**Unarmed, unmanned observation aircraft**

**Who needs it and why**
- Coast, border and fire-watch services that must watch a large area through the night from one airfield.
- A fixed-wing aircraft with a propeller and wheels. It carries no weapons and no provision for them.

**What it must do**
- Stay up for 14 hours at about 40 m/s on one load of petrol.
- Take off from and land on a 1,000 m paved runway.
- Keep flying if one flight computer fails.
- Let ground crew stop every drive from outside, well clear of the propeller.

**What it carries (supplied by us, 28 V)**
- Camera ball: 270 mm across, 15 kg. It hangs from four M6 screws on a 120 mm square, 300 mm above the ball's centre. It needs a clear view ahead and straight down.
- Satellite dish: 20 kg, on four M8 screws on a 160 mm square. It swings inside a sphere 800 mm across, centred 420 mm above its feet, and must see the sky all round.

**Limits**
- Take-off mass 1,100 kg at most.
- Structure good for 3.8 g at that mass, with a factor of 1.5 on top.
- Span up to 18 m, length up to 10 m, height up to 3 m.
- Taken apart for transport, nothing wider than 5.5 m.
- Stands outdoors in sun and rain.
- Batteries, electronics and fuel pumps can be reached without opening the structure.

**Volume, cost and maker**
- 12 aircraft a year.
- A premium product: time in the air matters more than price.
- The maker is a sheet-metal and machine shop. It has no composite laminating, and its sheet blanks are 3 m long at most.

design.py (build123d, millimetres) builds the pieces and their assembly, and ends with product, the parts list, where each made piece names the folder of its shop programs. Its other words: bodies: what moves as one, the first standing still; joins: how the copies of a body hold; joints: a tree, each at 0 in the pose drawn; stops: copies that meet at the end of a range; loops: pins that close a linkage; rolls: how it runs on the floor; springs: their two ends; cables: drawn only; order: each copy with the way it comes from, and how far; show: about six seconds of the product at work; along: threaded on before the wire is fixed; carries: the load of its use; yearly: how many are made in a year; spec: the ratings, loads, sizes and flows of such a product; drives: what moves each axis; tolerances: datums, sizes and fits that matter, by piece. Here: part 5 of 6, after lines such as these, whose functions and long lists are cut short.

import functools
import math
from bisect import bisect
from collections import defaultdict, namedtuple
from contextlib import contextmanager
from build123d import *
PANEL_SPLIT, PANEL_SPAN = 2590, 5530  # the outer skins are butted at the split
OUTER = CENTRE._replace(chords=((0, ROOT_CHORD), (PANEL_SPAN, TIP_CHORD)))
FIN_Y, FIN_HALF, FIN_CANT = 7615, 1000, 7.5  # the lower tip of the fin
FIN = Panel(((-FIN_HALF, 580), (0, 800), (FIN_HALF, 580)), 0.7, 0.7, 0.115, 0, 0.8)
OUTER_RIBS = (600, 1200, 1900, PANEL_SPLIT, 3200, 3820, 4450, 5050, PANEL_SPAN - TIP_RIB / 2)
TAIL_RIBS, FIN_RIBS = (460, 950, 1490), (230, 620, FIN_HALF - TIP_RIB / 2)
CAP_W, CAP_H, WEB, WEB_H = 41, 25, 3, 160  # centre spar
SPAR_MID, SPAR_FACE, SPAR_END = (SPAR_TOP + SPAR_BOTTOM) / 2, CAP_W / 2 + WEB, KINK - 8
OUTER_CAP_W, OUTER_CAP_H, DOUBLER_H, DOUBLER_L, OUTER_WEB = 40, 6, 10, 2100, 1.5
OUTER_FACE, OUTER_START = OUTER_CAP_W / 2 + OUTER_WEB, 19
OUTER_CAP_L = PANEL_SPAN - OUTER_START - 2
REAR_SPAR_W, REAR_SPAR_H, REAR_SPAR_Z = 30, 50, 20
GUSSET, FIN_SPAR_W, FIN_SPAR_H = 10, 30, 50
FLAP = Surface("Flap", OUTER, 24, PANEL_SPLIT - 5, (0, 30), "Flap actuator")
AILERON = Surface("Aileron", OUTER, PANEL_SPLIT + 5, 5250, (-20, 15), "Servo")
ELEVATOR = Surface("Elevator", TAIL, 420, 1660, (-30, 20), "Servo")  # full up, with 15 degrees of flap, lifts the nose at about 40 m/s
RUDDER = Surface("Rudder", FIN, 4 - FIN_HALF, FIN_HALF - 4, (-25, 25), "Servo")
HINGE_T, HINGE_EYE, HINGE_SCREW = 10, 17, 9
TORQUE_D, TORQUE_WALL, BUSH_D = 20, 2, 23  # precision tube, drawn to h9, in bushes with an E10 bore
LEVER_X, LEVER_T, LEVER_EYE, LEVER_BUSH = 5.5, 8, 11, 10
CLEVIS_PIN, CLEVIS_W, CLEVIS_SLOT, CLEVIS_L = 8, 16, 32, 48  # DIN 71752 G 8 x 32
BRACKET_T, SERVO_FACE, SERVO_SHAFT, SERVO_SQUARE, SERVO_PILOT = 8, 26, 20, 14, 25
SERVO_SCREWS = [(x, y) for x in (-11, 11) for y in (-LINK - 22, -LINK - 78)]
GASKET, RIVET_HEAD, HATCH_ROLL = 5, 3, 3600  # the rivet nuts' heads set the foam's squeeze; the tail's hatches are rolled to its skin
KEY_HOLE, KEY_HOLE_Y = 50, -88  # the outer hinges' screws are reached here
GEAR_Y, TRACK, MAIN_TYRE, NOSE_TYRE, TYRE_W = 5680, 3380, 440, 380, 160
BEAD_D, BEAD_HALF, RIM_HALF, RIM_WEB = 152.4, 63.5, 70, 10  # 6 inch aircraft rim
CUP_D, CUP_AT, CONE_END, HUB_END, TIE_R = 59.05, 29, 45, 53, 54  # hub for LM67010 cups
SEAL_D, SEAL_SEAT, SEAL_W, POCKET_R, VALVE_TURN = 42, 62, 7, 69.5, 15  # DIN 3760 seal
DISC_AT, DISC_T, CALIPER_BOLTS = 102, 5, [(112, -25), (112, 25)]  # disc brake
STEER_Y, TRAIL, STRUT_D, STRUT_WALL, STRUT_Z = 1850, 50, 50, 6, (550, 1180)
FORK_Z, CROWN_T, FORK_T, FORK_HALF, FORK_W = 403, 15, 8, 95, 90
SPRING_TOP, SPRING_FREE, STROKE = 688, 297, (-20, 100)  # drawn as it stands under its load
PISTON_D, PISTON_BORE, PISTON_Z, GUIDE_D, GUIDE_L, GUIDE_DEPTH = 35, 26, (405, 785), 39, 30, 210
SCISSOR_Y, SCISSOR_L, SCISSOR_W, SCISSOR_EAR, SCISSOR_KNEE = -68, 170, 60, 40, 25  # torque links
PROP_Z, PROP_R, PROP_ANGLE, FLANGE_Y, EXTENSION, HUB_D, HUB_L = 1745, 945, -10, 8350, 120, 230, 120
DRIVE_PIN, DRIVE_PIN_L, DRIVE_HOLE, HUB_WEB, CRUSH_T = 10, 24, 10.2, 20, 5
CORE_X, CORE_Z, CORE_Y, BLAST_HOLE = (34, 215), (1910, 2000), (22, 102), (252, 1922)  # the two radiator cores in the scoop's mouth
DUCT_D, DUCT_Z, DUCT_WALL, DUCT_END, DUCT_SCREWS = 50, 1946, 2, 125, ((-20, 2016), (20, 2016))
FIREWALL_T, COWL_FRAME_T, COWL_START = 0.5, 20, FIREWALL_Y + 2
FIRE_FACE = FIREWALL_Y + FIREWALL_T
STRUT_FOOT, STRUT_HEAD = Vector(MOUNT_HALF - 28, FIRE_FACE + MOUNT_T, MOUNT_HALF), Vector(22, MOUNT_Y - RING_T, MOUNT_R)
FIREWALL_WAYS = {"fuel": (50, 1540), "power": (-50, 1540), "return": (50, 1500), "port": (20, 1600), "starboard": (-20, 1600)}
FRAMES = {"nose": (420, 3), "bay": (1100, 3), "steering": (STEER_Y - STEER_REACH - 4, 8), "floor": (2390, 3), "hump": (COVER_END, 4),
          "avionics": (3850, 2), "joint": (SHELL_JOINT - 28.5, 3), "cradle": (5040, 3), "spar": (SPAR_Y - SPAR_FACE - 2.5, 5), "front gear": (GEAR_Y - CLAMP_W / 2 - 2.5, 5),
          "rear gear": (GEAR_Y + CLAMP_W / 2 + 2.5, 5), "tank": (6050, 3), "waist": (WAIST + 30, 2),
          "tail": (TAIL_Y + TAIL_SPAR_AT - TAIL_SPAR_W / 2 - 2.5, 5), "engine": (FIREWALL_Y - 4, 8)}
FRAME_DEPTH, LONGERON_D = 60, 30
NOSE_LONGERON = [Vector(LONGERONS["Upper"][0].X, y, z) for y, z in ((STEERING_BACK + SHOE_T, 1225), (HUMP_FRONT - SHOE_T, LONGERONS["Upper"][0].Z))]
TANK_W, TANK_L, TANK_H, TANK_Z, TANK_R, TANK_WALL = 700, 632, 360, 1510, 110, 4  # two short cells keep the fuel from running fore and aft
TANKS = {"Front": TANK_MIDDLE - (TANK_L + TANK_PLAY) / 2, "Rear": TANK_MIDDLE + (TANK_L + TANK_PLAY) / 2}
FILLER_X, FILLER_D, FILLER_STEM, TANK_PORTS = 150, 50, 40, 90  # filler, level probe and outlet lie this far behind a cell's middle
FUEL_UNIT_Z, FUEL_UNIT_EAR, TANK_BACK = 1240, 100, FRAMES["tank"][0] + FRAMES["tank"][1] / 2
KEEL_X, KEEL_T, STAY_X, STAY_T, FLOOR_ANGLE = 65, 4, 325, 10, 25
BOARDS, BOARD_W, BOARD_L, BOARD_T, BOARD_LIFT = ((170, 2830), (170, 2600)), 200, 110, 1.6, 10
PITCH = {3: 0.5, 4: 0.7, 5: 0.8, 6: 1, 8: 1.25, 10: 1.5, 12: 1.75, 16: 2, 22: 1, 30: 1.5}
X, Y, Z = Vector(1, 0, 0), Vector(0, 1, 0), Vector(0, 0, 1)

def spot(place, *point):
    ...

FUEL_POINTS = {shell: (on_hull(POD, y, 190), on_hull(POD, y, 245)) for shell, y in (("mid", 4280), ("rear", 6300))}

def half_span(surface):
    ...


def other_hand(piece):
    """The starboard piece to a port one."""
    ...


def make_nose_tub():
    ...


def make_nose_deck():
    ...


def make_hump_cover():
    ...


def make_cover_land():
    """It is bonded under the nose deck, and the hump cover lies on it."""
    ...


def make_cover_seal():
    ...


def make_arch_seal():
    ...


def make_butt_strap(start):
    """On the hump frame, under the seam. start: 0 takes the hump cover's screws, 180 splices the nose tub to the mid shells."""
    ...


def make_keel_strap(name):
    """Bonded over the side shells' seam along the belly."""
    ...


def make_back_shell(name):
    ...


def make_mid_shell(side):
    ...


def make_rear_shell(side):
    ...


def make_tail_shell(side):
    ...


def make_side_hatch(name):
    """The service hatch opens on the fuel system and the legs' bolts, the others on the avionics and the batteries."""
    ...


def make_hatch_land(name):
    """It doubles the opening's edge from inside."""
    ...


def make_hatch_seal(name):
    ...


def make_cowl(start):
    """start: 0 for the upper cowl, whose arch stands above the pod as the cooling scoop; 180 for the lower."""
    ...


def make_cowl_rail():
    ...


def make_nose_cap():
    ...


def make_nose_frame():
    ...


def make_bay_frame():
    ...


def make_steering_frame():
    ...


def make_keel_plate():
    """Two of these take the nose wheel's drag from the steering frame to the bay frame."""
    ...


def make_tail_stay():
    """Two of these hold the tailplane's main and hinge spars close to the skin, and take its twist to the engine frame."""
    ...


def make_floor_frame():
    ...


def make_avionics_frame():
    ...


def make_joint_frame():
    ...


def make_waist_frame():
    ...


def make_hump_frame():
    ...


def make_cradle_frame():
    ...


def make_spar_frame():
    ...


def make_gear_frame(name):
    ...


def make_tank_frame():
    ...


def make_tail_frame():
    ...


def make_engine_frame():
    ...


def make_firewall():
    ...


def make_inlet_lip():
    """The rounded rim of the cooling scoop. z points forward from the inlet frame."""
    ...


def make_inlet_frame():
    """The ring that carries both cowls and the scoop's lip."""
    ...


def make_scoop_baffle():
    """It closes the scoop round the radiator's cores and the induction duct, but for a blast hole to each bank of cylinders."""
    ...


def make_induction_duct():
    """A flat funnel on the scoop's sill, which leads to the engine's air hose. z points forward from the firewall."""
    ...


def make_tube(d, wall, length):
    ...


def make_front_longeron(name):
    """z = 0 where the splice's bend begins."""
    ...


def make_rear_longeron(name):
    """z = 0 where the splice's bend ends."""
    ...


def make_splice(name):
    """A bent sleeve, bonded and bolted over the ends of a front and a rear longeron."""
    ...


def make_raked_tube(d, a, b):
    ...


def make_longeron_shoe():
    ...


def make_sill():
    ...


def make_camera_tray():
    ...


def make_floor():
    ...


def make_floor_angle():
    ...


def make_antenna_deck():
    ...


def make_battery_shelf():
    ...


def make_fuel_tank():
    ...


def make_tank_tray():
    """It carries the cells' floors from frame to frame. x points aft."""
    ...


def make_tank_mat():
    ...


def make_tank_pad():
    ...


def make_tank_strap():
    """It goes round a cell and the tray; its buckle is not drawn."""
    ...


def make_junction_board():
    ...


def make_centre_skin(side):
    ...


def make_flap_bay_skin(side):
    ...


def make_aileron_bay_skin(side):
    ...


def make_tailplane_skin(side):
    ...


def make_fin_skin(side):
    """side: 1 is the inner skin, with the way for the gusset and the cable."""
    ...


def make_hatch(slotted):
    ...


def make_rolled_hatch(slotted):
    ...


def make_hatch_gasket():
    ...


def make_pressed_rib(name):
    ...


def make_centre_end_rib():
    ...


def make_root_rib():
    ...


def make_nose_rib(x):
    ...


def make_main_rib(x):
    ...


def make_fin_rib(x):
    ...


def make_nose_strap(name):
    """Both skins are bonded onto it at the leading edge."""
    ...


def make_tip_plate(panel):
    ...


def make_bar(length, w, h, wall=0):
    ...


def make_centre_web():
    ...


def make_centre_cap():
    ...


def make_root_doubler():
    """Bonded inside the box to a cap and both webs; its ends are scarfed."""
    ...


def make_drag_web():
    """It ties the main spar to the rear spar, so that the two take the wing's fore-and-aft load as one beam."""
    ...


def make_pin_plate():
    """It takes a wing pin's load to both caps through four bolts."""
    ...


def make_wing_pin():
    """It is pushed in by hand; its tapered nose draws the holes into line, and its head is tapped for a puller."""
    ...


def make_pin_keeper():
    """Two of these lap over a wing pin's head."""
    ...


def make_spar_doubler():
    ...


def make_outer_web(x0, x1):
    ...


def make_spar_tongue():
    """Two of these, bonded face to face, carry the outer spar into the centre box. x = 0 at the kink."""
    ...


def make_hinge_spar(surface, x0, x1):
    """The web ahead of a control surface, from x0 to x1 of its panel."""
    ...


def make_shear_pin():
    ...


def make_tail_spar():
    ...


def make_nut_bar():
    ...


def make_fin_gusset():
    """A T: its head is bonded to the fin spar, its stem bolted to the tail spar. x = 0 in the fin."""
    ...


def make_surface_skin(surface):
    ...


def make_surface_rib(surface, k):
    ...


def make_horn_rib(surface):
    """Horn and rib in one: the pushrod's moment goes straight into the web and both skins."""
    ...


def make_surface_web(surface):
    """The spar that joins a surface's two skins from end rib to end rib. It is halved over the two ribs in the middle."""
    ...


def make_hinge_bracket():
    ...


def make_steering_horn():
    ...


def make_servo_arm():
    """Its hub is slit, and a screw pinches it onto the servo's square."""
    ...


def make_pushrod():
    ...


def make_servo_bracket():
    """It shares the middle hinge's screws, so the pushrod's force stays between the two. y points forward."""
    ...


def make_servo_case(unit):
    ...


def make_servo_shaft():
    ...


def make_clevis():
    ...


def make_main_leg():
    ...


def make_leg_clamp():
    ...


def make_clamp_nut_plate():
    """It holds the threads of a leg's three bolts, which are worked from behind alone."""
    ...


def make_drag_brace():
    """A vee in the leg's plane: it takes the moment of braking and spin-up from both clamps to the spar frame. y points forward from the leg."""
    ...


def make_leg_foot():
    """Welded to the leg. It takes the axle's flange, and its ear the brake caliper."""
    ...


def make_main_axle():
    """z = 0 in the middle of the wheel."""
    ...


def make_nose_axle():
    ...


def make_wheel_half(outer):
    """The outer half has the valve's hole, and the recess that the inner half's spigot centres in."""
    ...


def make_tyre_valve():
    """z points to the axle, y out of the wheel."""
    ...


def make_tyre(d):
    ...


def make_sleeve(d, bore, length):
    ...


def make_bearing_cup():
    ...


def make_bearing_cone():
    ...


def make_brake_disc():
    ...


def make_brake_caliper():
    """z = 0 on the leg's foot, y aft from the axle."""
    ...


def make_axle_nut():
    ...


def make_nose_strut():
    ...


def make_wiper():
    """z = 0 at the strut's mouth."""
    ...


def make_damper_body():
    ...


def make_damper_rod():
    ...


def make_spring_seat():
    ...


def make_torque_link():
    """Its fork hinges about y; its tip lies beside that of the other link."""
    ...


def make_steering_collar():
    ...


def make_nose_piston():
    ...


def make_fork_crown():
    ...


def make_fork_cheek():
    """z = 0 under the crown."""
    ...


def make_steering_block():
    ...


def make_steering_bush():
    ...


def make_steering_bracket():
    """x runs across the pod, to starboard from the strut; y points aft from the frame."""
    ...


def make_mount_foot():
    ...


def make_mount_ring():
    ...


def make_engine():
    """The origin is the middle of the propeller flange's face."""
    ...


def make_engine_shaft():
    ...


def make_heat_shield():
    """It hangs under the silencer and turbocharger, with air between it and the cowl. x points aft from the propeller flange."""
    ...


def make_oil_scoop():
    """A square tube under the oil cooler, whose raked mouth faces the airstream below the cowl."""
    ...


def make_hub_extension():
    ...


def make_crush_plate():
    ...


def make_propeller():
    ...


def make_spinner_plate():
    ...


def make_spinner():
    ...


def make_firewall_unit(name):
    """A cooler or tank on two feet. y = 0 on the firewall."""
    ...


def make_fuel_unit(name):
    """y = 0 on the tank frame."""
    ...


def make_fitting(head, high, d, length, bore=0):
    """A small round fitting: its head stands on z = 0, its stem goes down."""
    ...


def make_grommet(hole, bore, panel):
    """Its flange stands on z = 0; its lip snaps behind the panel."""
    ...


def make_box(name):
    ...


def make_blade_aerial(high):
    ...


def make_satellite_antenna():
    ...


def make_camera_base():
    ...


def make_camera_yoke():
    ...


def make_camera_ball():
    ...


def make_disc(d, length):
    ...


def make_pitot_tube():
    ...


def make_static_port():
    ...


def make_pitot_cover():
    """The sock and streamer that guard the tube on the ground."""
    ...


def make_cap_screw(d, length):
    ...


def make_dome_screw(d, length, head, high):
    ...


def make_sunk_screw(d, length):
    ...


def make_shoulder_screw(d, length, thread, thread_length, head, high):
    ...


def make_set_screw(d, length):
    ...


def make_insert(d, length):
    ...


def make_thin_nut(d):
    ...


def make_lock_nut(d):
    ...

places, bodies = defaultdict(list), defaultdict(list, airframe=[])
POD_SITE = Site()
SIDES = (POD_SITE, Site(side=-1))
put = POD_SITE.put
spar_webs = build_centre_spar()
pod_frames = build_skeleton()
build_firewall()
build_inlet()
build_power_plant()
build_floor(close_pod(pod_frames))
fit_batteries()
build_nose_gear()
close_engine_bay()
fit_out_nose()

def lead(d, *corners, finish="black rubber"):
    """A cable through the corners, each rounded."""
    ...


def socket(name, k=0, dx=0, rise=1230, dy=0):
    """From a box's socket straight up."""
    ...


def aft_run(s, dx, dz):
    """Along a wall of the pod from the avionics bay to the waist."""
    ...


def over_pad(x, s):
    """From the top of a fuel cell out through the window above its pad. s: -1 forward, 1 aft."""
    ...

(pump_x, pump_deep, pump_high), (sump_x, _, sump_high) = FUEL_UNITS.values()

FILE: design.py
ports = {name: y + TANK_PORTS for name, y in TANKS.items()}
probes = {name: [(-FILLER_X, y, TANK_Z + TANK_H / 2 + up) for up in (14, 50)] for name, y in ports.items()}
lead(5, *probes["Front"], *over_pad(-110, -1), *socket("Flight computer", 0, -40, 1400)[::-1])
lead(5, *probes["Rear"], *over_pad(-110, 1), (270, 6110, 1500), (270, 6110, 1136), *aft_run(1, -4, 11)[2::-1], *socket("Flight computer", 1, 40, 1300)[::-1])
for y, (coupling, outlet), frame, s in zip(ports.values(), FUEL_POINTS.values(), ("joint", "tank"), (-1, 1)):
    lead(18, (FILLER_X + 15, y + s * 20, 1712), *over_pad(175, s), (60, coupling.position.Y, 1500), *(spot(coupling, 0, 0, z) for z in (-220, -45)))  # refuelling hose
    lead(12, (FILLER_X - 20, y + s * 15, 1725), *over_pad(70, s), (-150, outlet.position.Y - s * 50, 1450), *(spot(outlet, 0, 0, z) for z in (-130, -16)))  # vent hose
    lead(3, spot(coupling, 0, 0, -30) - Y * s * 11, (-465, FRAMES[frame][0] + s * FRAMES[frame][1] / 2, 1270))  # the coupling's earth bond
# Fuel hoses, 8 bore: both cells drain into the collector, which is vented to the rear filler valve and takes the engine's return.
sump_y, sump_z, outlet_z = TANK_BACK + 60, FUEL_UNIT_Z - sump_high / 2, TANK_Z - TANK_H / 2 - 30
(fuel_x, fuel_z), (return_x, return_z) = FIREWALL_WAYS["fuel"], FIREWALL_WAYS["return"]
lead(13, (0, ports["Front"], outlet_z), (0, ports["Front"], 1115), (0, 5950, 1115), (sump_x - 45, sump_y, 1090), (sump_x - 45, sump_y, sump_z))
lead(13, (0, ports["Rear"], outlet_z), (0, ports["Rear"], 1200), (sump_x, 5950, 1090), (sump_x, sump_y, 1090), (sump_x, sump_y, sump_z))
lead(8, (FILLER_X, ports["Rear"] + FILLER_D / 2, 1715), *over_pad(sump_x, 1), (sump_x, sump_y, sump_z + sump_high))
lead(13, *((x, sump_y, FUEL_UNIT_Z - 20) for x in (sump_x + 22 - FUEL_UNIT_EAR, pump_x + FUEL_UNIT_EAR - 22)))
lead(13, (pump_x, sump_y, FUEL_UNIT_Z - pump_high / 2), (pump_x, sump_y, 1090), (pump_x, 6620, 1180), (fuel_x, 7250, fuel_z), (fuel_x, 7760, fuel_z), (fuel_x, FLANGE_Y - 490, 1577))
lead(13, (sump_x + 45, sump_y, sump_z), (sump_x + 45, sump_y, 1080), (sump_x, 6620, 1180), (return_x, 7250, return_z), (return_x, 7740, return_z), (20, 7900, 1480), (20, 7900, 1550))
bay = POD_SITE.at(Pos(0, FIRE_FACE, 0))
ENGINE_HOSES = {"coolant to the radiator": (19, (265, 312, 1720), (265, 312, 1830), (170, 220, 1940), (170, CORE_Y[1], 1940)),
                "coolant from the radiator": (19, (-170, CORE_Y[1], 1940), (-170, 215, 1940), (-265, 288, 1830), (-265, 288, 1720)),
                "induction air": (DUCT_D, (0, DUCT_END, DUCT_Z), (0, 265, DUCT_Z), (0, 368, 1852)),
                "overflow": (8, (-200, 60, CORE_Z[0]), (-200, 60, 1850), (-300, 65, 1780), (-300, 65, 1695)),
                "oil to the tank": (14, (50, 300, 1755), (50, 300, 1825), (200, 240, 1805), (290, 90, 1805), (290, 90, 1725)),
                "oil to the cooler": (14, (260, 90, 1515), (260, 90, 1440), (200, 120, 1355), (70, 120, 1355)),
                "oil to the pump": (14, (-30, 170, 1355), (-30, 300, 1365), (-30, 300, 1550))}
for d, *corners in ENGINE_HOSES.values():
    lead(d, *(bay.point(*corner) for corner in corners))


def female(d, *runs):
    return [{"male": False, "d": d, "pitch": PITCH[d], "from": list(a), "to": list(b)} for a, b in runs]


def male(d, top, bottom):
    return [{"male": True, "d": d, "pitch": PITCH[d], "from": [0, 0, top], "to": [0, 0, bottom]}]


def made(folder, material, finish, **more):
    return {"folder": folder, "material": material, "finish": finish, **more}


def bought(name, material, finish, grams, **more):
    return {"bought": name, "material": material, "finish": finish, "grams": grams, **more}


def copies(name, piece):
    return [place * piece for place in places[name]]


if __name__ == "__main__":
    assembly = Compound(children=[
        *copies("Nose tub", make_nose_tub()),  # Nose tub
        *copies("Nose deck", make_nose_deck()),  # Nose deck
        *copies("Hump cover", make_hump_cover()),  # Hump cover
        *copies("Saddle shell", make_back_shell("Saddle")),  # Saddle shell
        *copies("Back shell", make_back_shell("Back")),  # Back shell
        *copies("Front keel strap", make_keel_strap("Saddle")),  # Front keel strap
        *copies("Rear keel strap", make_keel_strap("Back")),  # Rear keel strap
        *copies("Port mid shell", make_mid_shell(1)),  # Port mid shell
        *copies("Port rear shell", make_rear_shell(1)),  # Port rear shell
        *copies("Port tail shell", make_tail_shell(1)),  # Port tail shell
        *copies("Starboard mid shell", make_mid_shell(-1)),  # Starboard mid shell
        *copies("Starboard rear shell", make_rear_shell(-1)),  # Starboard rear shell
        *copies("Starboard tail shell", make_tail_shell(-1)),  # Starboard tail shell
        *copies("Service hatch", make_side_hatch("Service")),  # Service hatch
        *copies("Avionics hatch", make_side_hatch("Avionics")),  # Avionics hatch
        *copies("Battery hatch", make_side_hatch("Battery")),  # Battery hatch
        *copies("Service hatch land", make_hatch_land("Service")),  # Service hatch land
        *copies("Avionics hatch land", make_hatch_land("Avionics")),  # Avionics hatch land
        *copies("Battery hatch land", make_hatch_land("Battery")),  # Battery hatch land
        *copies("Cover land", make_cover_land()),  # Cover land
        *copies("Upper butt strap", make_butt_strap(0)),  # Upper butt strap
        *copies("Lower butt strap", make_butt_strap(180)),  # Lower butt strap
        *copies("Upper cowl", make_cowl(0)),  # Upper cowl
        *copies("Lower cowl", make_cowl(180)),  # Lower cowl
        *copies("Port centre upper skin", make_centre_skin(1)),  # Port centre upper skin
        *copies("Port centre lower skin", make_centre_skin(-1)),  # Port centre lower skin
        *copies("Port flap bay upper skin", make_flap_bay_skin(1)),  # Port flap bay upper skin
        *copies("Port flap bay lower skin", make_flap_bay_skin(-1)),  # Port flap bay lower skin
        *copies("Port aileron bay upper skin", make_aileron_bay_skin(1)),  # Port aileron bay upper skin
        *copies("Port aileron bay lower skin", make_aileron_bay_skin(-1)),  # Port aileron bay lower skin
        *copies("Port tailplane upper skin", make_tailplane_skin(1)),  # Port tailplane upper skin
        *copies("Port tailplane lower skin", make_tailplane_skin(-1)),  # Port tailplane lower skin
        *copies("Port fin outer skin", make_fin_skin(-1)),  # Port fin outer skin
        *copies("Starboard centre upper skin", other_hand(make_centre_skin(1))),  # Starboard centre upper skin
        *copies("Starboard centre lower skin", other_hand(make_centre_skin(-1))),  # Starboard centre lower skin
        *copies("Starboard flap bay upper skin", other_hand(make_flap_bay_skin(1))),  # Starboard flap bay upper skin
        *copies("Starboard flap bay lower skin", other_hand(make_flap_bay_skin(-1))),  # Starboard flap bay lower skin
        *copies("Starboard aileron bay upper skin", other_hand(make_aileron_bay_skin(1))),  # Starboard aileron bay upper skin
        *copies("Starboard aileron bay lower skin", other_hand(make_aileron_bay_skin(-1))),  # Starboard aileron bay lower skin
        *copies("Starboard tailplane upper skin", other_hand(make_tailplane_skin(1))),  # Starboard tailplane upper skin
        *copies("Starboard tailplane lower skin", other_hand(make_tailplane_skin(-1))),  # Starboard tailplane lower skin
        *copies("Starboard fin outer skin", other_hand(make_fin_skin(-1))),  # Starboard fin outer skin
        *copies("Fin inner skin", make_fin_skin(1)),  # Fin inner skin
        *copies("Centre nose strap", make_nose_strap("centre")),  # Centre nose strap
        *copies("Tailplane nose strap", make_nose_strap("tailplane")),  # Tailplane nose strap
        *copies("Fin nose strap", make_nose_strap("fin")),  # Fin nose strap
        *copies("Port flap bay nose strap", make_nose_strap("flap bay")),  # Port flap bay nose strap
        *copies("Starboard flap bay nose strap", other_hand(make_nose_strap("flap bay"))),  # Starboard flap bay nose strap
        *copies("Port aileron bay nose strap", make_nose_strap("aileron bay")),  # Port aileron bay nose strap
        *copies("Starboard aileron bay nose strap", other_hand(make_nose_strap("aileron bay"))),  # Starboard aileron bay nose strap
        *copies("Flap skin A", make_surface_skin(FLAP)),  # Flap skin A
        *copies("Flap skin B", other_hand(make_surface_skin(FLAP))),  # Flap skin B
        *copies("Flap inner rib", make_surface_rib(FLAP, 0)),  # Flap inner rib
        *copies("Flap middle rib", make_surface_rib(FLAP, 1)),  # Flap middle rib
        *copies("Flap horn rib", make_horn_rib(FLAP)),  # Flap horn rib
        *copies("Flap web", make_surface_web(FLAP)),  # Flap web
        *copies("Flap outer rib", make_surface_rib(FLAP, 2)),  # Flap outer rib
        *copies("Aileron skin A", make_surface_skin(AILERON)),  # Aileron skin A
        *copies("Aileron skin B", other_hand(make_surface_skin(AILERON))),  # Aileron skin B
        *copies("Aileron inner rib", make_surface_rib(AILERON, 0)),  # Aileron inner rib
        *copies("Aileron middle rib", make_surface_rib(AILERON, 1)),  # Aileron middle rib
        *copies("Aileron horn rib", make_horn_rib(AILERON)),  # Aileron horn rib
        *copies("Aileron web", make_surface_web(AILERON)),  # Aileron web
        *copies("Aileron outer rib", make_surface_rib(AILERON, 2)),  # Aileron outer rib
        *copies("Elevator skin", make_surface_skin(ELEVATOR)),  # Elevator skin
        *copies("Rudder skin", make_surface_skin(RUDDER)),  # Rudder skin
        *copies("Elevator end rib", make_surface_rib(ELEVATOR, 0)),  # Elevator end rib
        *copies("Elevator middle rib", make_surface_rib(ELEVATOR, 1)),  # Elevator middle rib
        *copies("Elevator horn rib", make_horn_rib(ELEVATOR)),  # Elevator horn rib
        *copies("Elevator web", make_surface_web(ELEVATOR)),  # Elevator web
        *copies("Rudder end rib", make_surface_rib(RUDDER, 0)),  # Rudder end rib
        *copies("Rudder middle rib", make_surface_rib(RUDDER, 1)),  # Rudder middle rib
        *copies("Rudder horn rib", make_horn_rib(RUDDER)),  # Rudder horn rib
        *copies("Rudder web", make_surface_web(RUDDER)),  # Rudder web
        *copies("Flap hinge spar", make_hinge_spar(FLAP, OUTER_START + 0.3, PANEL_SPLIT - 0.3)),  # Flap hinge spar
        *copies("Flap torque tube", make_tube(TORQUE_D, TORQUE_WALL, 2 * half_span(FLAP))),  # Flap torque tube
        *copies("Aileron hinge spar", make_hinge_spar(AILERON, PANEL_SPLIT + 0.3, PANEL_SPAN - 0.3)),  # Aileron hinge spar
        *copies("Aileron torque tube", make_tube(TORQUE_D, TORQUE_WALL, 2 * half_span(AILERON))),  # Aileron torque tube
        *copies("Elevator hinge spar", make_hinge_spar(ELEVATOR, STAY_X - STAY_T / 2, 1760)),  # Elevator hinge spar
        *copies("Elevator torque tube", make_tube(TORQUE_D, TORQUE_WALL, 2 * half_span(ELEVATOR))),  # Elevator torque tube
        *copies("Rudder hinge spar", make_hinge_spar(RUDDER, -FIN_HALF, FIN_HALF)),  # Rudder hinge spar
        *copies("Rudder torque tube", make_tube(TORQUE_D, TORQUE_WALL, 2 * half_span(RUDDER))),  # Rudder torque tube
        *copies("Wing tip plate", make_tip_plate(OUTER)),  # Wing tip plate
        *copies("Fin tip plate", make_tip_plate(FIN)),  # Fin tip plate
        *copies("Servo hatch", make_hatch(True)),  # Servo hatch
        *copies("Joint hatch", make_hatch(False)),  # Joint hatch
        *copies("Port tail servo hatch", make_rolled_hatch(True)),  # Port tail servo hatch
        *copies("Starboard tail servo hatch", other_hand(make_rolled_hatch(True))),  # Starboard tail servo hatch
        *copies("Fin bolt hatch", make_rolled_hatch(False)),  # Fin bolt hatch
        *copies("Hatch gasket", make_hatch_gasket()),  # Hatch gasket
        *copies("Nose frame", make_nose_frame()),  # Nose frame
        *copies("Bay frame", make_bay_frame()),  # Bay frame
        *copies("Floor frame", make_floor_frame()),  # Floor frame
        *copies("Joint frame", make_joint_frame()),  # Joint frame
        *copies("Cradle frame", make_cradle_frame()),  # Cradle frame
        *copies("Spar frame", make_spar_frame()),  # Spar frame
        *copies("Tank frame", make_tank_frame()),  # Tank frame
        *copies("Tail frame", make_tail_frame()),  # Tail frame
        *copies("Steering frame", make_steering_frame()),  # Steering frame
        *copies("Engine frame", make_engine_frame()),  # Engine frame
        *copies("Hump frame", make_hump_frame()),  # Hump frame
        *copies("Avionics frame", make_avionics_frame()),  # Avionics frame
        *copies("Waist frame", make_waist_frame()),  # Waist frame
        *copies("Front gear frame", make_gear_frame("front gear")),  # Front gear frame
        *copies("Rear gear frame", make_gear_frame("rear gear")),  # Rear gear frame
        *copies("Firewall", make_firewall()),  # Firewall
        *copies("Inlet frame", make_inlet_frame()),  # Inlet frame
        *copies("Inlet lip", make_inlet_lip()),  # Inlet lip
        *copies("Induction duct", make_induction_duct()),  # Induction duct
        *copies("Scoop baffle", make_scoop_baffle()),  # Scoop baffle
        *copies("Oil scoop", make_oil_scoop()),  # Oil scoop
        *copies("Heat shield", make_heat_shield()),  # Heat shield
        *copies("Keel plate", make_keel_plate()),  # Keel plate
        *copies("Tail stay", make_tail_stay()),  # Tail stay
        *copies("Floor angle", make_floor_angle()),  # Floor angle
        *copies("Camera tray", make_camera_tray()),  # Camera tray
        *copies("Floor", make_floor()),  # Floor
        *copies("Cowl rail", make_cowl_rail()),  # Cowl rail
        *copies("Sill", make_sill()),  # Sill
        *copies("Nose longeron", make_raked_tube(LONGERON_D, *NOSE_LONGERON)),  # Nose longeron
        *copies("Upper rear longeron", make_rear_longeron("Upper")),  # Upper rear longeron
        *copies("Upper front longeron", make_front_longeron("Upper")),  # Upper front longeron
        *copies("Upper splice", make_splice("Upper")),  # Upper splice
        *copies("Lower rear longeron", make_rear_longeron("Lower")),  # Lower rear longeron
        *copies("Lower front longeron", make_front_longeron("Lower")),  # Lower front longeron
        *copies("Lower splice", make_splice("Lower")),  # Lower splice
        *copies("Longeron shoe", make_longeron_shoe()),  # Longeron shoe
        *copies("Antenna deck", make_antenna_deck()),  # Antenna deck
        *copies("Servo bracket", make_servo_bracket()),  # Servo bracket
        *copies("Steering bracket", make_steering_bracket()),  # Steering bracket
        *copies("Fork crown", make_fork_crown()),  # Fork crown
        *copies("Fork cheek", make_fork_cheek()),  # Fork cheek
        *copies("Battery shelf", make_battery_shelf()),  # Battery shelf
        *copies("Fuel tank", make_fuel_tank()),  # Fuel tank
        *copies("Tank tray", make_tank_tray()),  # Tank tray
        *copies("Tank mat", make_tank_mat()),  # Tank mat
        *copies("Tank pad", make_tank_pad()),  # Tank pad
        *copies("Junction board", make_junction_board()),  # Junction board
        *copies("Centre spar cap", make_centre_cap()),  # Centre spar cap
        *copies("Root doubler", make_root_doubler()),  # Root doubler
        *copies("Centre spar web", make_centre_web()),  # Centre spar web
        *copies("Centre rear spar", make_bar(2 * SPAR_END, REAR_SPAR_W, REAR_SPAR_H, 2)),  # Centre rear spar
        *copies("Drag web", make_drag_web()),  # Drag web
        *copies("Outer spar cap", make_bar(OUTER_CAP_L, OUTER_CAP_W, OUTER_CAP_H)),  # Outer spar cap
        *copies("Spar doubler", make_spar_doubler()),  # Spar doubler
        *copies("Tail spar", make_tail_spar()),  # Tail spar
        *copies("Fin spar", make_bar(2 * FIN_HALF, FIN_SPAR_W, FIN_SPAR_H, 2)),  # Fin spar
        *copies("Pin plate", make_pin_plate()),  # Pin plate
        *copies("Wing pin", make_wing_pin()),  # Wing pin
        *copies("Pin keeper", make_pin_keeper()),  # Pin keeper
        *copies("Spar tongue", make_spar_tongue()),  # Spar tongue
        *copies("Flap bay spar web", make_outer_web(OUTER_START, PANEL_SPLIT)),  # Flap bay spar web
        *copies("Aileron bay spar web", make_outer_web(PANEL_SPLIT, PANEL_SPAN)),  # Aileron bay spar web
        *copies("Centre nose rib", make_pressed_rib("Centre nose rib")),  # Centre nose rib
        *copies("Centre main rib", make_pressed_rib("Centre main rib")),  # Centre main rib
        *copies("Centre tail rib", make_pressed_rib("Centre tail rib")),  # Centre tail rib
        *copies("Centre end rib", make_centre_end_rib()),  # Centre end rib
        *copies("Root rib", make_root_rib()),  # Root rib
        *copies("Tail nose rib", make_pressed_rib("Tail nose rib")),  # Tail nose rib
        *copies("Tail rib", make_pressed_rib("Tail rib")),  # Tail rib
        *copies("Nose rib 1", make_pressed_rib("Nose rib 1")),  # Nose rib 1
        *copies("Main rib 1", make_pressed_rib("Main rib 1")),  # Main rib 1
        *copies("Nose rib 2", make_pressed_rib("Nose rib 2")),  # Nose rib 2
        *copies("Main rib 2", make_pressed_rib("Main rib 2")),  # Main rib 2
        *copies("Nose rib 3", make_pressed_rib("Nose rib 3")),  # Nose rib 3
        *copies("Main rib 3", make_pressed_rib("Main rib 3")),  # Main rib 3
        *copies("Port nose rib 4", other_hand(make_pressed_rib("Nose rib 4"))),  # Port nose rib 4
        *copies("Starboard nose rib 4", make_pressed_rib("Nose rib 4")),  # Starboard nose rib 4
        *copies("Port main rib 4", other_hand(make_pressed_rib("Main rib 4"))),  # Port main rib 4
        *copies("Starboard main rib 4", make_pressed_rib("Main rib 4")),  # Starboard main rib 4
        *copies("Nose rib 5", make_pressed_rib("Nose rib 5")),  # Nose rib 5
        *copies("Main rib 5", make_pressed_rib("Main rib 5")),  # Main rib 5
        *copies("Nose rib 6", make_pressed_rib("Nose rib 6")),  # Nose rib 6
        *copies("Main rib 6", make_pressed_rib("Main rib 6")),  # Main rib 6
        *copies("Nose rib 7", make_pressed_rib("Nose rib 7")),  # Nose rib 7
        *copies("Main rib 7", make_pressed_rib("Main rib 7")),  # Main rib 7
        *copies("Nose rib 8", make_pressed_rib("Nose rib 8")),  # Nose rib 8
        *copies("Main rib 8", make_pressed_rib("Main rib 8")),  # Main rib 8
        *copies("Nose rib 9", make_nose_rib(OUTER_RIBS[8])),  # Nose rib 9
        *copies("Main rib 9", make_main_rib(OUTER_RIBS[8])),  # Main rib 9
        *copies("Fin nose rib 1", make_pressed_rib("Fin nose rib 1")),  # Fin nose rib 1
        *copies("Fin rib 1", make_pressed_rib("Fin rib 1")),  # Fin rib 1
        *copies("Fin nose rib 2", make_pressed_rib("Fin nose rib 2")),  # Fin nose rib 2
        *copies("Fin rib 2", make_pressed_rib("Fin rib 2")),  # Fin rib 2
        *copies("Fin rib 3", make_fin_rib(FIN_RIBS[2])),  # Fin rib 3
        *copies("Nut bar", make_nut_bar()),  # Nut bar
        *copies("Fin gusset", make_fin_gusset()),  # Fin gusset
        *copies("Hinge bracket", make_hinge_bracket()),  # Hinge bracket
        *copies("Steering horn", make_steering_horn()),  # Steering horn
        *copies("Servo arm", make_servo_arm()),  # Servo arm
        *copies("Leg foot", make_leg_foot()),  # Leg foot
        *copies("Brake disc", make_brake_disc()),  # Brake disc
        *copies("Mount ring", make_mount_ring()),  # Mount ring
        *copies("Mount foot", make_mount_foot()),  # Mount foot
        *copies("Mount strut", make_raked_tube(20, STRUT_FOOT, STRUT_HEAD)),  # Mount strut
        *copies("Main leg", make_main_leg()),  # Main leg
        *copies("Nose strut", make_nose_strut()),  # Nose strut
        *copies("Leg clamp", make_leg_clamp()),  # Leg clamp
        *copies("Clamp nut plate", make_clamp_nut_plate()),  # Clamp nut plate
        *copies("Drag brace", make_drag_brace()),  # Drag brace
        *copies("Steering block", make_steering_block()),  # Steering block
        *copies("Nose cap", make_nose_cap()),  # Nose cap
        *copies("Spar sleeve", make_sleeve(30, 12.5, CAP_W)),  # Spar sleeve
        *copies("Shear pin", make_shear_pin()),  # Shear pin
        *copies("Pushrod", make_pushrod()),  # Pushrod
        *copies("Main axle", make_main_axle()),  # Main axle
        *copies("Nose axle", make_nose_axle()),  # Nose axle
        *copies("Outer wheel half", make_wheel_half(True)),  # Outer wheel half
        *copies("Inner wheel half", make_wheel_half(False)),  # Inner wheel half
        *copies("Cone spacer", make_sleeve(38, 31.9, 2 * CUP_AT)),  # Cone spacer
        *copies("Disc spacer", make_sleeve(22, 8.5, DISC_AT - RIM_WEB)),  # Disc spacer
        *copies("Seal sleeve", make_sleeve(SEAL_D - 0.05, 31.9, 12)),  # Seal sleeve
        *copies("Nose wheel spacer", make_sleeve(SEAL_D - 0.05, 31.9, FORK_HALF - CONE_END)),  # Nose wheel spacer
        *copies("Strut collar", make_sleeve(78, STRUT_D + 0.2, 12)),  # Strut collar
        *copies("Spring seat", make_spring_seat()),  # Spring seat
        *copies("Torque link", make_torque_link()),  # Torque link
        *copies("Steering collar", make_steering_collar()),  # Steering collar
        *copies("Nose piston", make_nose_piston()),  # Nose piston
        *copies("Steering bush", make_steering_bush()),  # Steering bush
        *copies("Hub extension", make_hub_extension()),  # Hub extension
        *copies("Crush plate", make_crush_plate()),  # Crush plate
        *copies("Spinner plate", make_spinner_plate()),  # Spinner plate
        *copies("Spinner", make_spinner()),  # Spinner
        *copies("Servo case", make_servo_case("Servo")),  # Servo case
        *copies("Servo shaft", make_servo_shaft()),  # Servo shaft
        *copies("Flap actuator case", make_servo_case("Flap actuator")),  # Flap actuator case
        *copies("Flap actuator shaft", make_servo_shaft()),  # Flap actuator shaft
        *copies("Clevis", make_clevis()),  # Clevis
        *copies("Shoulder screw 8x16", make_shoulder_screw(8, CLEVIS_W, 6, 11, 13, 5.5)),  # Shoulder screw 8x16
        *copies("Shoulder screw 8x25", make_shoulder_screw(8, SCISSOR_KNEE, 6, 11, 13, 5.5)),  # Shoulder screw 8x25
        *copies("Shoulder screw 8x60", make_shoulder_screw(8, SCISSOR_W, 6, 11, 13, 5.5)),  # Shoulder screw 8x60
        *copies("Hinge bush", make_sleeve(BUSH_D + 0.06, TORQUE_D + 0.08, HINGE_T)),  # Hinge bush
        *copies("Lever bush", make_sleeve(LEVER_BUSH + 0.04, CLEVIS_PIN + 0.02, LEVER_T)),  # Lever bush
        *copies("Guide bush", make_sleeve(GUIDE_D + 0.06, PISTON_D + 0.06, GUIDE_L)),  # Guide bush
        *copies("Wiper", make_wiper()),  # Wiper
        *copies("Damper body", make_damper_body()),  # Damper body
        *copies("Damper rod", make_damper_rod()),  # Damper rod
        *copies("Engine", make_engine()),  # Engine
        *copies("Engine shaft", make_engine_shaft()),  # Engine shaft
        *copies("Propeller", make_propeller()),  # Propeller
        *copies("Radiator", make_firewall_unit("Radiator")),  # Radiator
        *copies("Oil tank", make_firewall_unit("Oil tank")),  # Oil tank
        *copies("Coolant bottle", make_firewall_unit("Coolant bottle")),  # Coolant bottle
        *copies("Oil cooler", make_firewall_unit("Oil cooler")),  # Oil cooler
        *copies("Fuel pump", make_fuel_unit("Fuel pump")),  # Fuel pump
        *copies("Fuel collector", make_fuel_unit("Fuel collector")),  # Fuel collector

        *copies("Filler valve", make_fitting(FILLER_D, 45, FILLER_STEM - 0.2, 40)),  # Filler valve
        *copies("Refuel coupling", make_fitting(44, 8, 22, 45, 16)),  # Refuel coupling
        *copies("Vent outlet", make_fitting(22, 25, 12, 16, 8)),  # Vent outlet
        *copies("Tank outlet", make_fitting(26, 30, 15.8, TANK_WALL, 8)),  # Tank outlet
        *copies("Level probe", make_fitting(40, 14, 15.8, TANK_H - 12)),  # Level probe
        *copies("Tank strap", make_tank_strap()),  # Tank strap
        *copies("Main tyre", make_tyre(MAIN_TYRE)),  # Main tyre
        *copies("Nose tyre", make_tyre(NOSE_TYRE)),  # Nose tyre
        *copies("Bearing cup", make_bearing_cup()),  # Bearing cup
        *copies("Bearing cone", make_bearing_cone()),  # Bearing cone
        *copies("Grease seal", make_sleeve(SEAL_SEAT + 0.25, SEAL_D, SEAL_W)),  # Grease seal
        *copies("Tyre valve", make_tyre_valve()),  # Tyre valve
        *copies("Lock washer M8", make_tube(13.5, 2.4, 2.5)),  # Lock washer M8
        *copies("Axle nut", make_axle_nut()),  # Axle nut
        *copies("Brake caliper", make_brake_caliper()),  # Brake caliper
        *copies("Nose spring", make_tube(76, 10, SPRING_TOP - FORK_Z - CROWN_T)),  # Nose spring
        *copies("Lower damper pin", make_sleeve(8, 5, PISTON_D)),  # Lower damper pin
        *copies("Upper damper pin", make_sleeve(8, 5, 45)),  # Upper damper pin
        *copies("Steering pin", make_sleeve(8, 5, 70)),  # Steering pin
        *copies("Drive pin", make_disc(DRIVE_PIN, DRIVE_PIN_L)),  # Drive pin
        *copies("Battery", make_box("Battery")),  # Battery
        *copies("Battery contactor", make_box("Battery contactor")),  # Battery contactor
        *copies("Power unit", make_box("Power unit")),  # Power unit
        *copies("Flight computer", make_box("Flight computer")),  # Flight computer
        *copies("Inertial unit", make_box("Inertial unit")),  # Inertial unit
        *copies("Radio", make_box("Radio")),  # Radio
        *copies("Transponder", make_box("Transponder")),  # Transponder
        *copies("Satellite modem", make_box("Satellite modem")),  # Satellite modem
        *copies("Brake actuator", make_box("Brake actuator")),  # Brake actuator
        *copies("Satellite antenna", make_satellite_antenna()),  # Satellite antenna
        *copies("Radio aerial", make_blade_aerial(110)),  # Radio aerial
        *copies("Transponder aerial", make_blade_aerial(80)),  # Transponder aerial
        *copies("Navigation aerial", make_fitting(66, 20, 12, 16)),  # Navigation aerial
        *copies("Camera base", make_camera_base()),  # Camera base
        *copies("Camera yoke", make_camera_yoke()),  # Camera yoke
        *copies("Camera ball", make_camera_ball()),  # Camera ball
        *copies("Camera window", make_disc(128, 2)),  # Camera window
        *copies("Nose camera", make_disc(50, 61)),  # Nose camera
        *copies("Pitot tube", make_pitot_tube()),  # Pitot tube
        *copies("Pitot cover", make_pitot_cover()),  # Pitot cover
        *copies("Static port", make_static_port()),  # Static port
        *copies("Master switch", make_fitting(40, 14, 22, 45)),  # Master switch
        *copies("Ring nut M22", make_tube(28, 3, 6)),  # Ring nut M22
        *copies("Wing connector", make_fitting(36, 60, 22, 20)),  # Wing connector
        *copies("Key hole plug", make_fitting(60, 1.5, KEY_HOLE + 0.8, 6)),  # Key hole plug
        *copies("Wide washer M6", make_tube(18, 5.8, 1.6)),  # Wide washer M6
        *copies("Joint plug", make_fitting(56, 24, 25.7, 7)),  # Joint plug
        *copies("Wing vent", make_fitting(36, 36, 12.6, 7)),  # Wing vent
        *copies("Firewall grommet", make_grommet(22, 16.5, FIREWALL_T)),  # Firewall grommet
        *copies("Loom grommet", make_grommet(44, 38, 5)),  # Loom grommet
        *copies("Service hatch seal", make_hatch_seal("Service")),  # Service hatch seal
        *copies("Avionics hatch seal", make_hatch_seal("Avionics")),  # Avionics hatch seal
        *copies("Battery hatch seal", make_hatch_seal("Battery")),  # Battery hatch seal
        *copies("Cover seal", make_cover_seal()),  # Cover seal
        *copies("Arch seal", make_arch_seal()),  # Arch seal
        *copies("Board spacer", make_tube(6, 1.4, BOARD_LIFT)),  # Board spacer
        *copies("Screw M3x16", make_cap_screw(3, 16)),  # Screw M3x16
        *copies("Screw M4x8", make_cap_screw(4, 8)),  # Screw M4x8
        *copies("Screw M4x16", make_cap_screw(4, 16)),  # Screw M4x16
        *copies("Screw M4x25", make_cap_screw(4, 25)),  # Screw M4x25
        *copies("Screw M4x30", make_cap_screw(4, 30)),  # Screw M4x30
        *copies("Screw M5x12", make_cap_screw(5, 12)),  # Screw M5x12
        *copies("Screw M5x16", make_cap_screw(5, 16)),  # Screw M5x16
        *copies("Screw M5x20", make_cap_screw(5, 20)),  # Screw M5x20
        *copies("Screw M5x30", make_cap_screw(5, 30)),  # Screw M5x30
        *copies("Screw M6x12", make_cap_screw(6, 12)),  # Screw M6x12
        *copies("Screw M6x16", make_cap_screw(6, 16)),  # Screw M6x16
        *copies("Screw M6x20", make_cap_screw(6, 20)),  # Screw M6x20
        *copies("Screw M6x45", make_cap_screw(6, 45)),  # Screw M6x45
        *copies("Screw M8x20", make_cap_screw(8, 20)),  # Screw M8x20
        *copies("Screw M8x25", make_cap_screw(8, 25)),  # Screw M8x25
        *copies("Screw M8x30", make_cap_screw(8, 30)),  # Screw M8x30
        *copies("Screw M8x35", make_cap_screw(8, 35)),  # Screw M8x35
        *copies("Screw M8x40", make_cap_screw(8, 40)),  # Screw M8x40
        *copies("Screw M8x70", make_cap_screw(8, 70)),  # Screw M8x70
        *copies("Screw M8x130", make_cap_screw(8, 130)),  # Screw M8x130
        *copies("Screw M8x160", make_cap_screw(8, 160)),  # Screw M8x160
        *copies("Screw M10x25", make_cap_screw(10, 25)),  # Screw M10x25
        *copies("Screw M10x30", make_cap_screw(10, 30)),  # Screw M10x30
        *copies("Screw M12x25", make_cap_screw(12, 25)),  # Screw M12x25
        *copies("Screw M12x70", make_cap_screw(12, 70)),  # Screw M12x70
        *copies("Screw M12x120", make_cap_screw(12, 120)),  # Screw M12x120
        *copies("Sunk screw M6x20", make_sunk_screw(6, 20)),  # Sunk screw M6x20
        *copies("Insert M4", make_insert(4, 8)),  # Insert M4
        *copies("Lock nut M4", make_lock_nut(4)),  # Lock nut M4
        *copies("Lock nut M6", make_lock_nut(6)),  # Lock nut M6
        *copies("Lock nut M8", make_lock_nut(8)),  # Lock nut M8
        *copies("Lock nut M10", make_lock_nut(10)),  # Lock nut M10
        *copies("Lock nut M12", make_lock_nut(12)),  # Lock nut M12
        *copies("Set screw M5x16", make_set_screw(5, 16)),  # Set screw M5x16
        *copies("Thin nut M12", make_thin_nut(12)),  # Thin nut M12
        *copies("Panel screw", make_dome_screw(4, 12, 7.6, 2.2)),  # Panel screw
        *copies("Cover screw", make_dome_screw(4, 16, 7.6, 2.2)),  # Cover screw
        *copies("Rivet nut M4", make_fitting(9, RIVET_HEAD, 6, 8, 4)),  # Rivet nut M4
        *copies("Anchor nut M4", make_tube(12, 4, 5)),  # Anchor nut M4
        *copies("Clinch nut M5", make_fitting(8.7, 2, 6.4, 0.9, 5)),  # Clinch nut M5
    ])

WHITE, GREY, BLACK, PRIMER, ALU, ZINC = "#e9e7e2 paint", "dark grey paint", "black paint", "light grey paint", "aluminium", "zinc steel"
AL6061, AL7075, AL5052, S355, CRMO = "aluminium 6061-T6", "aluminium 7075-T6", "aluminium 5052-H32", "structural steel S355", "alloy steel 42CrMo4"
AL_T4 = "aluminium 6061-T4"  # for pressings
SERVO = "rotary servo actuator 28 V 30 N m, brushless, sealed, with gearbox, position encoder and two CAN buses"
FLAP_ACTUATOR = "rotary flap servo actuator 28 V 80 N m, sealed, with self-locking gearbox, position encoder and two CAN buses"
ENGINE = "turbocharged flat-four aircraft engine 85 kW with 2.43 gearbox, speed encoder, starter, 28 V alternator, throttle servo, lagged exhaust and isolators"
CAMERA = "two-axis observation camera ball 28 V with servo motors and encoders"
DAMPER = "hydraulic damper 25 x 120 stroke, 4 kN s/m, with end cushions"
SPONGE = "self-adhesive sponge rubber strip, cut to length"
BEARING = "tapered roller bearing LM67048/LM67010"

product = {
    "name": "Fixed-wing observation aircraft, unmanned",
    "yearly": 12,
    "pieces": {
        "Nose tub": made("nose_tub", "ASA", WHITE),
        "Nose deck": made("nose_deck", "ASA", WHITE),
        "Hump cover": made("hump_cover", "ASA", WHITE),
        "Saddle shell": made("saddle_shell", AL_T4, WHITE),
        "Back shell": made("back_shell", AL_T4, WHITE),
        "Front keel strap": made("front_keel_strap", AL_T4, WHITE),
        "Rear keel strap": made("rear_keel_strap", AL_T4, WHITE),
        "Port mid shell": made("port_mid_shell", AL_T4, WHITE),
        "Port rear shell": made("port_rear_shell", AL_T4, WHITE),
        "Port tail shell": made("port_tail_shell", AL_T4, WHITE),
        "Starboard mid shell": made("starboard_mid_shell", AL_T4, WHITE),
        "Starboard rear shell": made("starboard_rear_shell", AL_T4, WHITE),
        "Starboard tail shell": made("starboard_tail_shell", AL_T4, WHITE),
        "Service hatch": made("service_hatch", AL_T4, WHITE),
        "Avionics hatch": made("avionics_hatch", AL_T4, WHITE),
        "Battery hatch": made("battery_hatch", AL_T4, WHITE),
        "Service hatch land": made("service_hatch_land", AL_T4, ALU),
        "Avionics hatch land": made("avionics_hatch_land", AL_T4, ALU),
        "Battery hatch land": made("battery_hatch_land", AL_T4, ALU),
        "Cover land": made("cover_land", "ASA", "white plastic"),
        "Upper butt strap": made("upper_butt_strap", AL_T4, ALU),
        "Lower butt strap": made("lower_butt_strap", AL_T4, ALU),
        "Upper cowl": made("upper_cowl", "PC V0", WHITE),
        "Lower cowl": made("lower_cowl", "PC V0", WHITE),
        "Port centre upper skin": made("port_centre_upper_skin", AL_T4, WHITE),
        "Port centre lower skin": made("port_centre_lower_skin", AL_T4, WHITE),
        "Port flap bay upper skin": made("port_flap_bay_upper_skin", AL_T4, WHITE),
        "Port flap bay lower skin": made("port_flap_bay_lower_skin", AL_T4, WHITE),
        "Port aileron bay upper skin": made("port_aileron_bay_upper_skin", AL_T4, WHITE),
        "Port aileron bay lower skin": made("port_aileron_bay_lower_skin", AL_T4, WHITE),
        "Port tailplane upper skin": made("port_tailplane_upper_skin", AL_T4, WHITE),
        "Port tailplane lower skin": made("port_tailplane_lower_skin", AL_T4, WHITE),
        "Port fin outer skin": made("port_fin_outer_skin", AL_T4, WHITE),
        "Starboard centre upper skin": made("starboard_centre_upper_skin", AL_T4, WHITE),
        "Starboard centre lower skin": made("starboard_centre_lower_skin", AL_T4, WHITE),
        "Starboard flap bay upper skin": made("starboard_flap_bay_upper_skin", AL_T4, WHITE),
        "Starboard flap bay lower skin": made("starboard_flap_bay_lower_skin", AL_T4, WHITE),
        "Starboard aileron bay upper skin": made("starboard_aileron_bay_upper_skin", AL_T4, WHITE),
        "Starboard aileron bay lower skin": made("starboard_aileron_bay_lower_skin", AL_T4, WHITE),
        "Starboard tailplane upper skin": made("starboard_tailplane_upper_skin", AL_T4, WHITE),
        "Starboard tailplane lower skin": made("starboard_tailplane_lower_skin", AL_T4, WHITE),
        "Starboard fin outer skin": made("starboard_fin_outer_skin", AL_T4, WHITE),
        "Fin inner skin": made("fin_inner_skin", AL_T4, WHITE),
        "Centre nose strap": made("centre_nose_strap", AL_T4, ALU),
        "Tailplane nose strap": made("tailplane_nose_strap", AL_T4, ALU),
        "Fin nose strap": made("fin_nose_strap", AL_T4, ALU),
        "Port flap bay nose strap": made("port_flap_bay_nose_strap", AL_T4, ALU),
        "Starboard flap bay nose strap": made("starboard_flap_bay_nose_strap", AL_T4, ALU),
        "Port aileron bay nose strap": made("port_aileron_bay_nose_strap", AL_T4, ALU),
        "Starboard aileron bay nose strap": made("starboard_aileron_bay_nose_strap", AL_T4, ALU),
        "Flap skin A": made("flap_skin_a", AL_T4, WHITE),
        "Flap skin B": made("flap_skin_b", AL_T4, WHITE),
        "Flap inner rib": made("flap_inner_rib", AL6061, ALU),
        "Flap middle rib": made("flap_middle_rib", AL6061, ALU),
        "Flap horn rib": made("flap_horn_rib", AL6061, ALU),
        "Flap web": made("flap_web", AL6061, ALU),
        "Flap outer rib": made("flap_outer_rib", AL6061, ALU),
        "Aileron skin A": made("aileron_skin_a", AL_T4, WHITE),
        "Aileron skin B": made("aileron_skin_b", AL_T4, WHITE),
        "Aileron inner rib": made("aileron_inner_rib", AL6061, ALU),
        "Aileron middle rib": made("aileron_middle_rib", AL6061, ALU),
        "Aileron horn rib": made("aileron_horn_rib", AL6061, ALU),
        "Aileron web": made("aileron_web", AL6061, ALU),
        "Aileron outer rib": made("aileron_outer_rib", AL6061, ALU),
        "Elevator skin": made("elevator_skin", AL_T4, WHITE),
        "Rudder skin": made("rudder_skin", AL_T4, WHITE),
        "Elevator end rib": made("elevator_end_rib", AL6061, ALU),
        "Elevator middle rib": made("elevator_middle_rib", AL6061, ALU),
        "Elevator horn rib": made("elevator_horn_rib", AL6061, ALU),
        "Elevator web": made("elevator_web", AL6061, ALU),
        "Rudder end rib": made("rudder_end_rib", AL6061, ALU),
        "Rudder middle rib": made("rudder_middle_rib", AL6061, ALU),
        "Rudder horn rib": made("rudder_horn_rib", AL6061, ALU),
        "Rudder web": made("rudder_web", AL6061, ALU),
        "Flap hinge spar": made("flap_hinge_spar", AL6061, ALU),
        "Flap torque tube": made("flap_torque_tube", AL6061, ALU),
        "Aileron hinge spar": made("aileron_hinge_spar", AL6061, ALU),
        "Aileron torque tube": made("aileron_torque_tube", AL6061, ALU),
        "Elevator hinge spar": made("elevator_hinge_spar", AL6061, ALU),
        "Elevator torque tube": made("elevator_torque_tube", AL6061, ALU),
        "Rudder hinge spar": made("rudder_hinge_spar", AL6061, ALU),
        "Rudder torque tube": made("rudder_torque_tube", AL6061, ALU),
        "Wing tip plate": made("wing_tip_plate", "ASA", WHITE),
        "Fin tip plate": made("fin_tip_plate", "ASA", WHITE),
        "Servo hatch": made("servo_hatch", AL6061, WHITE),
        "Joint hatch": made("joint_hatch", AL6061, WHITE),
        "Port tail servo hatch": made("port_tail_servo_hatch", AL6061, WHITE),
        "Starboard tail servo hatch": made("starboard_tail_servo_hatch", AL6061, WHITE),
        "Fin bolt hatch": made("fin_bolt_hatch", AL6061, WHITE),
        "Hatch gasket": made("hatch_gasket", "foam", "grey rubber"),
        "Nose frame": made("nose_frame", AL6061, ALU),
        "Bay frame": made("bay_frame", AL6061, ALU),
        "Floor frame": made("floor_frame", AL6061, ALU),
        "Joint frame": made("joint_frame", AL_T4, ALU),
        "Cradle frame": made("cradle_frame", AL6061, ALU),
        "Spar frame": made("spar_frame", AL_T4, ALU),
        "Tank frame": made("tank_frame", AL_T4, ALU),
        "Tail frame": made("tail_frame", AL_T4, ALU),
        "Steering frame": made("steering_frame", AL6061, ALU),
        "Engine frame": made("engine_frame", AL6061, ALU),
        "Hump frame": made("hump_frame", AL6061, ALU),
        "Avionics frame": made("avionics_frame", AL_T4, ALU),
        "Waist frame": made("waist_frame", AL_T4, ALU),
        "Front gear frame": made("front_gear_frame", AL7075, ALU),
        "Rear gear frame": made("rear_gear_frame", AL7075, ALU),
        "Firewall": made("firewall", "stainless steel 304", "stainless steel"),
        "Inlet frame": made("inlet_frame", AL6061, WHITE),
        "Inlet lip": made("inlet_lip", "ASA", WHITE),
        "Induction duct": made("induction_duct", "PA12", "black plastic"),
        "Scoop baffle": made("scoop_baffle", AL6061, BLACK),
        "Oil scoop": made("oil_scoop", AL6061, WHITE),
        "Heat shield": made("heat_shield", "stainless steel 304", "stainless steel"),
        "Keel plate": made("keel_plate", AL6061, ALU),
        "Tail stay": made("tail_stay", AL6061, ALU),
        "Floor angle": made("floor_angle", AL6061, ALU),
        "Camera tray": made("camera_tray", AL6061, ALU),
        "Floor": made("floor", AL6061, ALU),
        "Cowl rail": made("cowl_rail", AL6061, ALU),
        "Sill": made("sill", AL6061, ALU),
        "Nose longeron": made("nose_longeron", AL6061, PRIMER),
        "Upper rear longeron": made("upper_rear_longeron", AL6061, PRIMER),
        "Upper front longeron": made("upper_front_longeron", AL6061, PRIMER),
        "Upper splice": made("upper_splice", AL6061, ALU),
        "Lower rear longeron": made("lower_rear_longeron", AL6061, PRIMER),
        "Lower front longeron": made("lower_front_longeron", AL6061, PRIMER),
        "Lower splice": made("lower_splice", AL6061, ALU),
        "Longeron shoe": made("longeron_shoe", AL6061, PRIMER),
        "Antenna deck": made("antenna_deck", AL5052, ALU),
        "Servo bracket": made("servo_bracket", AL6061, ALU),
        "Steering bracket": made("steering_bracket", AL6061, ALU),
        "Fork crown": made("fork_crown", S355, GREY),
        "Fork cheek": made("fork_cheek", S355, GREY),
        "Battery shelf": made("battery_shelf", AL5052, ALU),
        "Fuel tank": made("fuel_tank", "HDPE", "white plastic"),
        "Tank tray": made("tank_tray", AL5052, ALU),
        "Tank mat": made("tank_mat", "foam", "grey rubber"),
        "Tank pad": made("tank_pad", "foam", "grey rubber"),
        "Junction board": made("junction_board", "FR4", "green plastic"),
        "Centre spar cap": made("centre_spar_cap", AL7075, PRIMER),
        "Root doubler": made("root_doubler", AL7075, ALU),
        "Centre spar web": made("centre_spar_web", AL7075, PRIMER),
        "Centre rear spar": made("centre_rear_spar", AL6061, PRIMER),
        "Drag web": made("drag_web", AL5052, ALU),
        "Outer spar cap": made("outer_spar_cap", AL7075, PRIMER),
        "Spar doubler": made("spar_doubler", AL7075, ALU),
        "Tail spar": made("tail_spar", AL7075, PRIMER),
        "Fin spar": made("fin_spar", AL6061, ALU),
        "Pin plate": made("pin_plate", AL7075, ALU),
        "Wing pin": made("wing_pin", CRMO, ZINC),
        "Pin keeper": made("pin_keeper", AL6061, ALU),
        "Spar tongue": made("spar_tongue", AL7075, ALU),
        "Flap bay spar web": made("flap_bay_spar_web", AL7075, ALU),
        "Aileron bay spar web": made("aileron_bay_spar_web", AL7075, ALU),
        "Centre nose rib": made("centre_nose_rib", AL_T4, ALU),
        "Centre main rib": made("centre_main_rib", AL_T4, ALU),
        "Centre tail rib": made("centre_tail_rib", AL_T4, ALU),
        "Centre end rib": made("centre_end_rib", AL6061, ALU),
        "Root rib": made("root_rib", AL6061, ALU),
        "Tail nose rib": made("tail_nose_rib", AL_T4, ALU),
        "Tail rib": made("tail_rib", AL_T4, ALU),
        "Nose rib 1": made("nose_rib_1", AL_T4, ALU),
        "Main rib 1": made("main_rib_1", AL_T4, ALU),
        "Nose rib 2": made("nose_rib_2", AL_T4, ALU),
        "Main rib 2": made("main_rib_2", AL_T4, ALU),
        "Nose rib 3": made("nose_rib_3", AL_T4, ALU),
        "Main rib 3": made("main_rib_3", AL_T4, ALU),
        "Port nose rib 4": made("port_nose_rib_4", AL_T4, ALU),
        "Starboard nose rib 4": made("starboard_nose_rib_4", AL_T4, ALU),
        "Port main rib 4": made("port_main_rib_4", AL_T4, ALU),
        "Starboard main rib 4": made("starboard_main_rib_4", AL_T4, ALU),
        "Nose rib 5": made("nose_rib_5", AL_T4, ALU),
        "Main rib 5": made("main_rib_5", AL_T4, ALU),
        "Nose rib 6": made("nose_rib_6", AL_T4, ALU),
        "Main rib 6": made("main_rib_6", AL_T4, ALU),
        "Nose rib 7": made("nose_rib_7", AL_T4, ALU),
        "Main rib 7": made("main_rib_7", AL_T4, ALU),
        "Nose rib 8": made("nose_rib_8", AL_T4, ALU),
        "Main rib 8": made("main_rib_8", AL_T4, ALU),
        "Nose rib 9": made("nose_rib_9", AL6061, ALU),
        "Main rib 9": made("main_rib_9", AL6061, ALU),
        "Fin nose rib 1": made("fin_nose_rib_1", AL_T4, ALU),
        "Fin rib 1": made("fin_rib_1", AL_T4, ALU),
        "Fin nose rib 2": made("fin_nose_rib_2", AL_T4, ALU),
        "Fin rib 2": made("fin_rib_2", AL_T4, ALU),
        "Fin rib 3": made("fin_rib_3", AL6061, ALU),
        "Nut bar": made("nut_bar", AL7075, ALU),
        "Fin gusset": made("fin_gusset", AL7075, ALU),
        "Hinge bracket": made("hinge_bracket", AL7075, ALU),
        "Steering horn": made("steering_horn", S355, GREY),
        "Servo arm": made("servo_arm", AL7075, ALU),
        "Leg foot": made("leg_foot", S355, GREY),
        "Brake disc": made("brake_disc", "stainless steel 420", "stainless steel"),
        "Mount ring": made("mount_ring", S355, BLACK),
        "Mount foot": made("mount_foot", S355, BLACK),
        "Mount strut": made("mount_strut", S355, BLACK),
        "Main leg": made("main_leg", CRMO, GREY),
        "Nose strut": made("nose_strut", CRMO, "steel"),
        "Leg clamp": made("leg_clamp", AL7075, ALU),
        "Clamp nut plate": made("clamp_nut_plate", S355, ZINC),
        "Drag brace": made("drag_brace", AL7075, ALU),
        "Steering block": made("steering_block", AL6061, ALU),
        "Nose cap": made("nose_cap", AL6061, GREY),
        "Spar sleeve": made("spar_sleeve", AL6061, ALU),
        "Shear pin": made("shear_pin", CRMO, ZINC),
        "Pushrod": made("pushrod", "stainless steel 303", "stainless steel"),
        "Main axle": made("main_axle", CRMO, ZINC),
        "Nose axle": made("nose_axle", CRMO, ZINC, threads=male(30, FORK_HALF + FORK_T - 1, FORK_HALF + FORK_T + 18)),
        "Outer wheel half": made("outer_wheel_half", AL6061, ALU),
        "Inner wheel half": made("inner_wheel_half", AL6061, ALU),
        "Cone spacer": made("cone_spacer", "stainless steel 303", "stainless steel"),
        "Disc spacer": made("disc_spacer", "stainless steel 303", "stainless steel"),
        "Seal sleeve": made("seal_sleeve", "stainless steel 303", "stainless steel"),
        "Nose wheel spacer": made("nose_wheel_spacer", "stainless steel 303", "stainless steel"),
        "Strut collar": made("strut_collar", S355, "steel"),
        "Spring seat": made("spring_seat", S355, "steel"),
        "Torque link": made("torque_link", AL7075, ALU),
        "Steering collar": made("steering_collar", S355, GREY),
        "Nose piston": made("nose_piston", CRMO, "chrome"),
        "Steering bush": made("steering_bush", "phosphor bronze", "bronze"),
        "Hub extension": made("hub_extension", AL7075, ALU),
        "Crush plate": made("crush_plate", AL7075, ALU),
        "Spinner plate": made("spinner_plate", AL6061, ALU),
        "Spinner": made("spinner", AL5052, WHITE),
        "Servo case": bought(SERVO, "aluminium", BLACK, 1150, threads=female(4, *(((x, y, SERVO_FACE), (x, y, SERVO_FACE + 10)) for x, y in SERVO_SCREWS))),
        "Servo shaft": bought(SERVO, "steel", "steel", 110, threads=female(6, ((0, 0, LEVER_X + 0.3), (0, 0, LEVER_X + 15)))),
        "Flap actuator case": bought(FLAP_ACTUATOR, "aluminium", BLACK, 1550, threads=female(4, *(((x, y, SERVO_FACE), (x, y, SERVO_FACE + 10)) for x, y in SERVO_SCREWS))),
        "Flap actuator shaft": bought(FLAP_ACTUATOR, "steel", "steel", 110, threads=female(6, ((0, 0, LEVER_X + 0.3), (0, 0, LEVER_X + 15)))),
        "Clevis": bought("clevis DIN 71752 G 8 x 32", "aluminium", ALU, 20, threads=female(8, ((0, 0, CLEVIS_L), (0, 0, CLEVIS_SLOT)))),
        "Shoulder screw 8x16": bought("shoulder screw ISO 7379 8 x 16, M6", "steel", ZINC, 13, threads=male(6, -CLEVIS_W, -CLEVIS_W - 11)),
        "Shoulder screw 8x25": bought("shoulder screw ISO 7379 8 x 25, M6", "steel", ZINC, 17, threads=male(6, -SCISSOR_KNEE, -SCISSOR_KNEE - 11)),
        "Shoulder screw 8x60": bought("shoulder screw ISO 7379 8 x 60, M6", "steel", ZINC, 31, threads=male(6, -SCISSOR_W, -SCISSOR_W - 11)),
        "Hinge bush": bought("polymer plain bearing 20 x 23 x 10, bore E10", "PA6", "grey plastic", 1.5),
        "Lever bush": bought("PTFE-lined plain bearing 8 x 10 x 8", "bronze", "bronze", 1.8),
        "Guide bush": bought("PTFE-lined plain bearing 35 x 39 x 30", "bronze", "bronze", 54),
        "Wiper": bought("cap wiper for a 35 rod and a 50 tube", "rubber NBR", "black rubber", 10),
        "Damper body": bought(DAMPER, "steel", BLACK, 520),
        "Damper rod": bought(DAMPER, "steel", "chrome", 350),
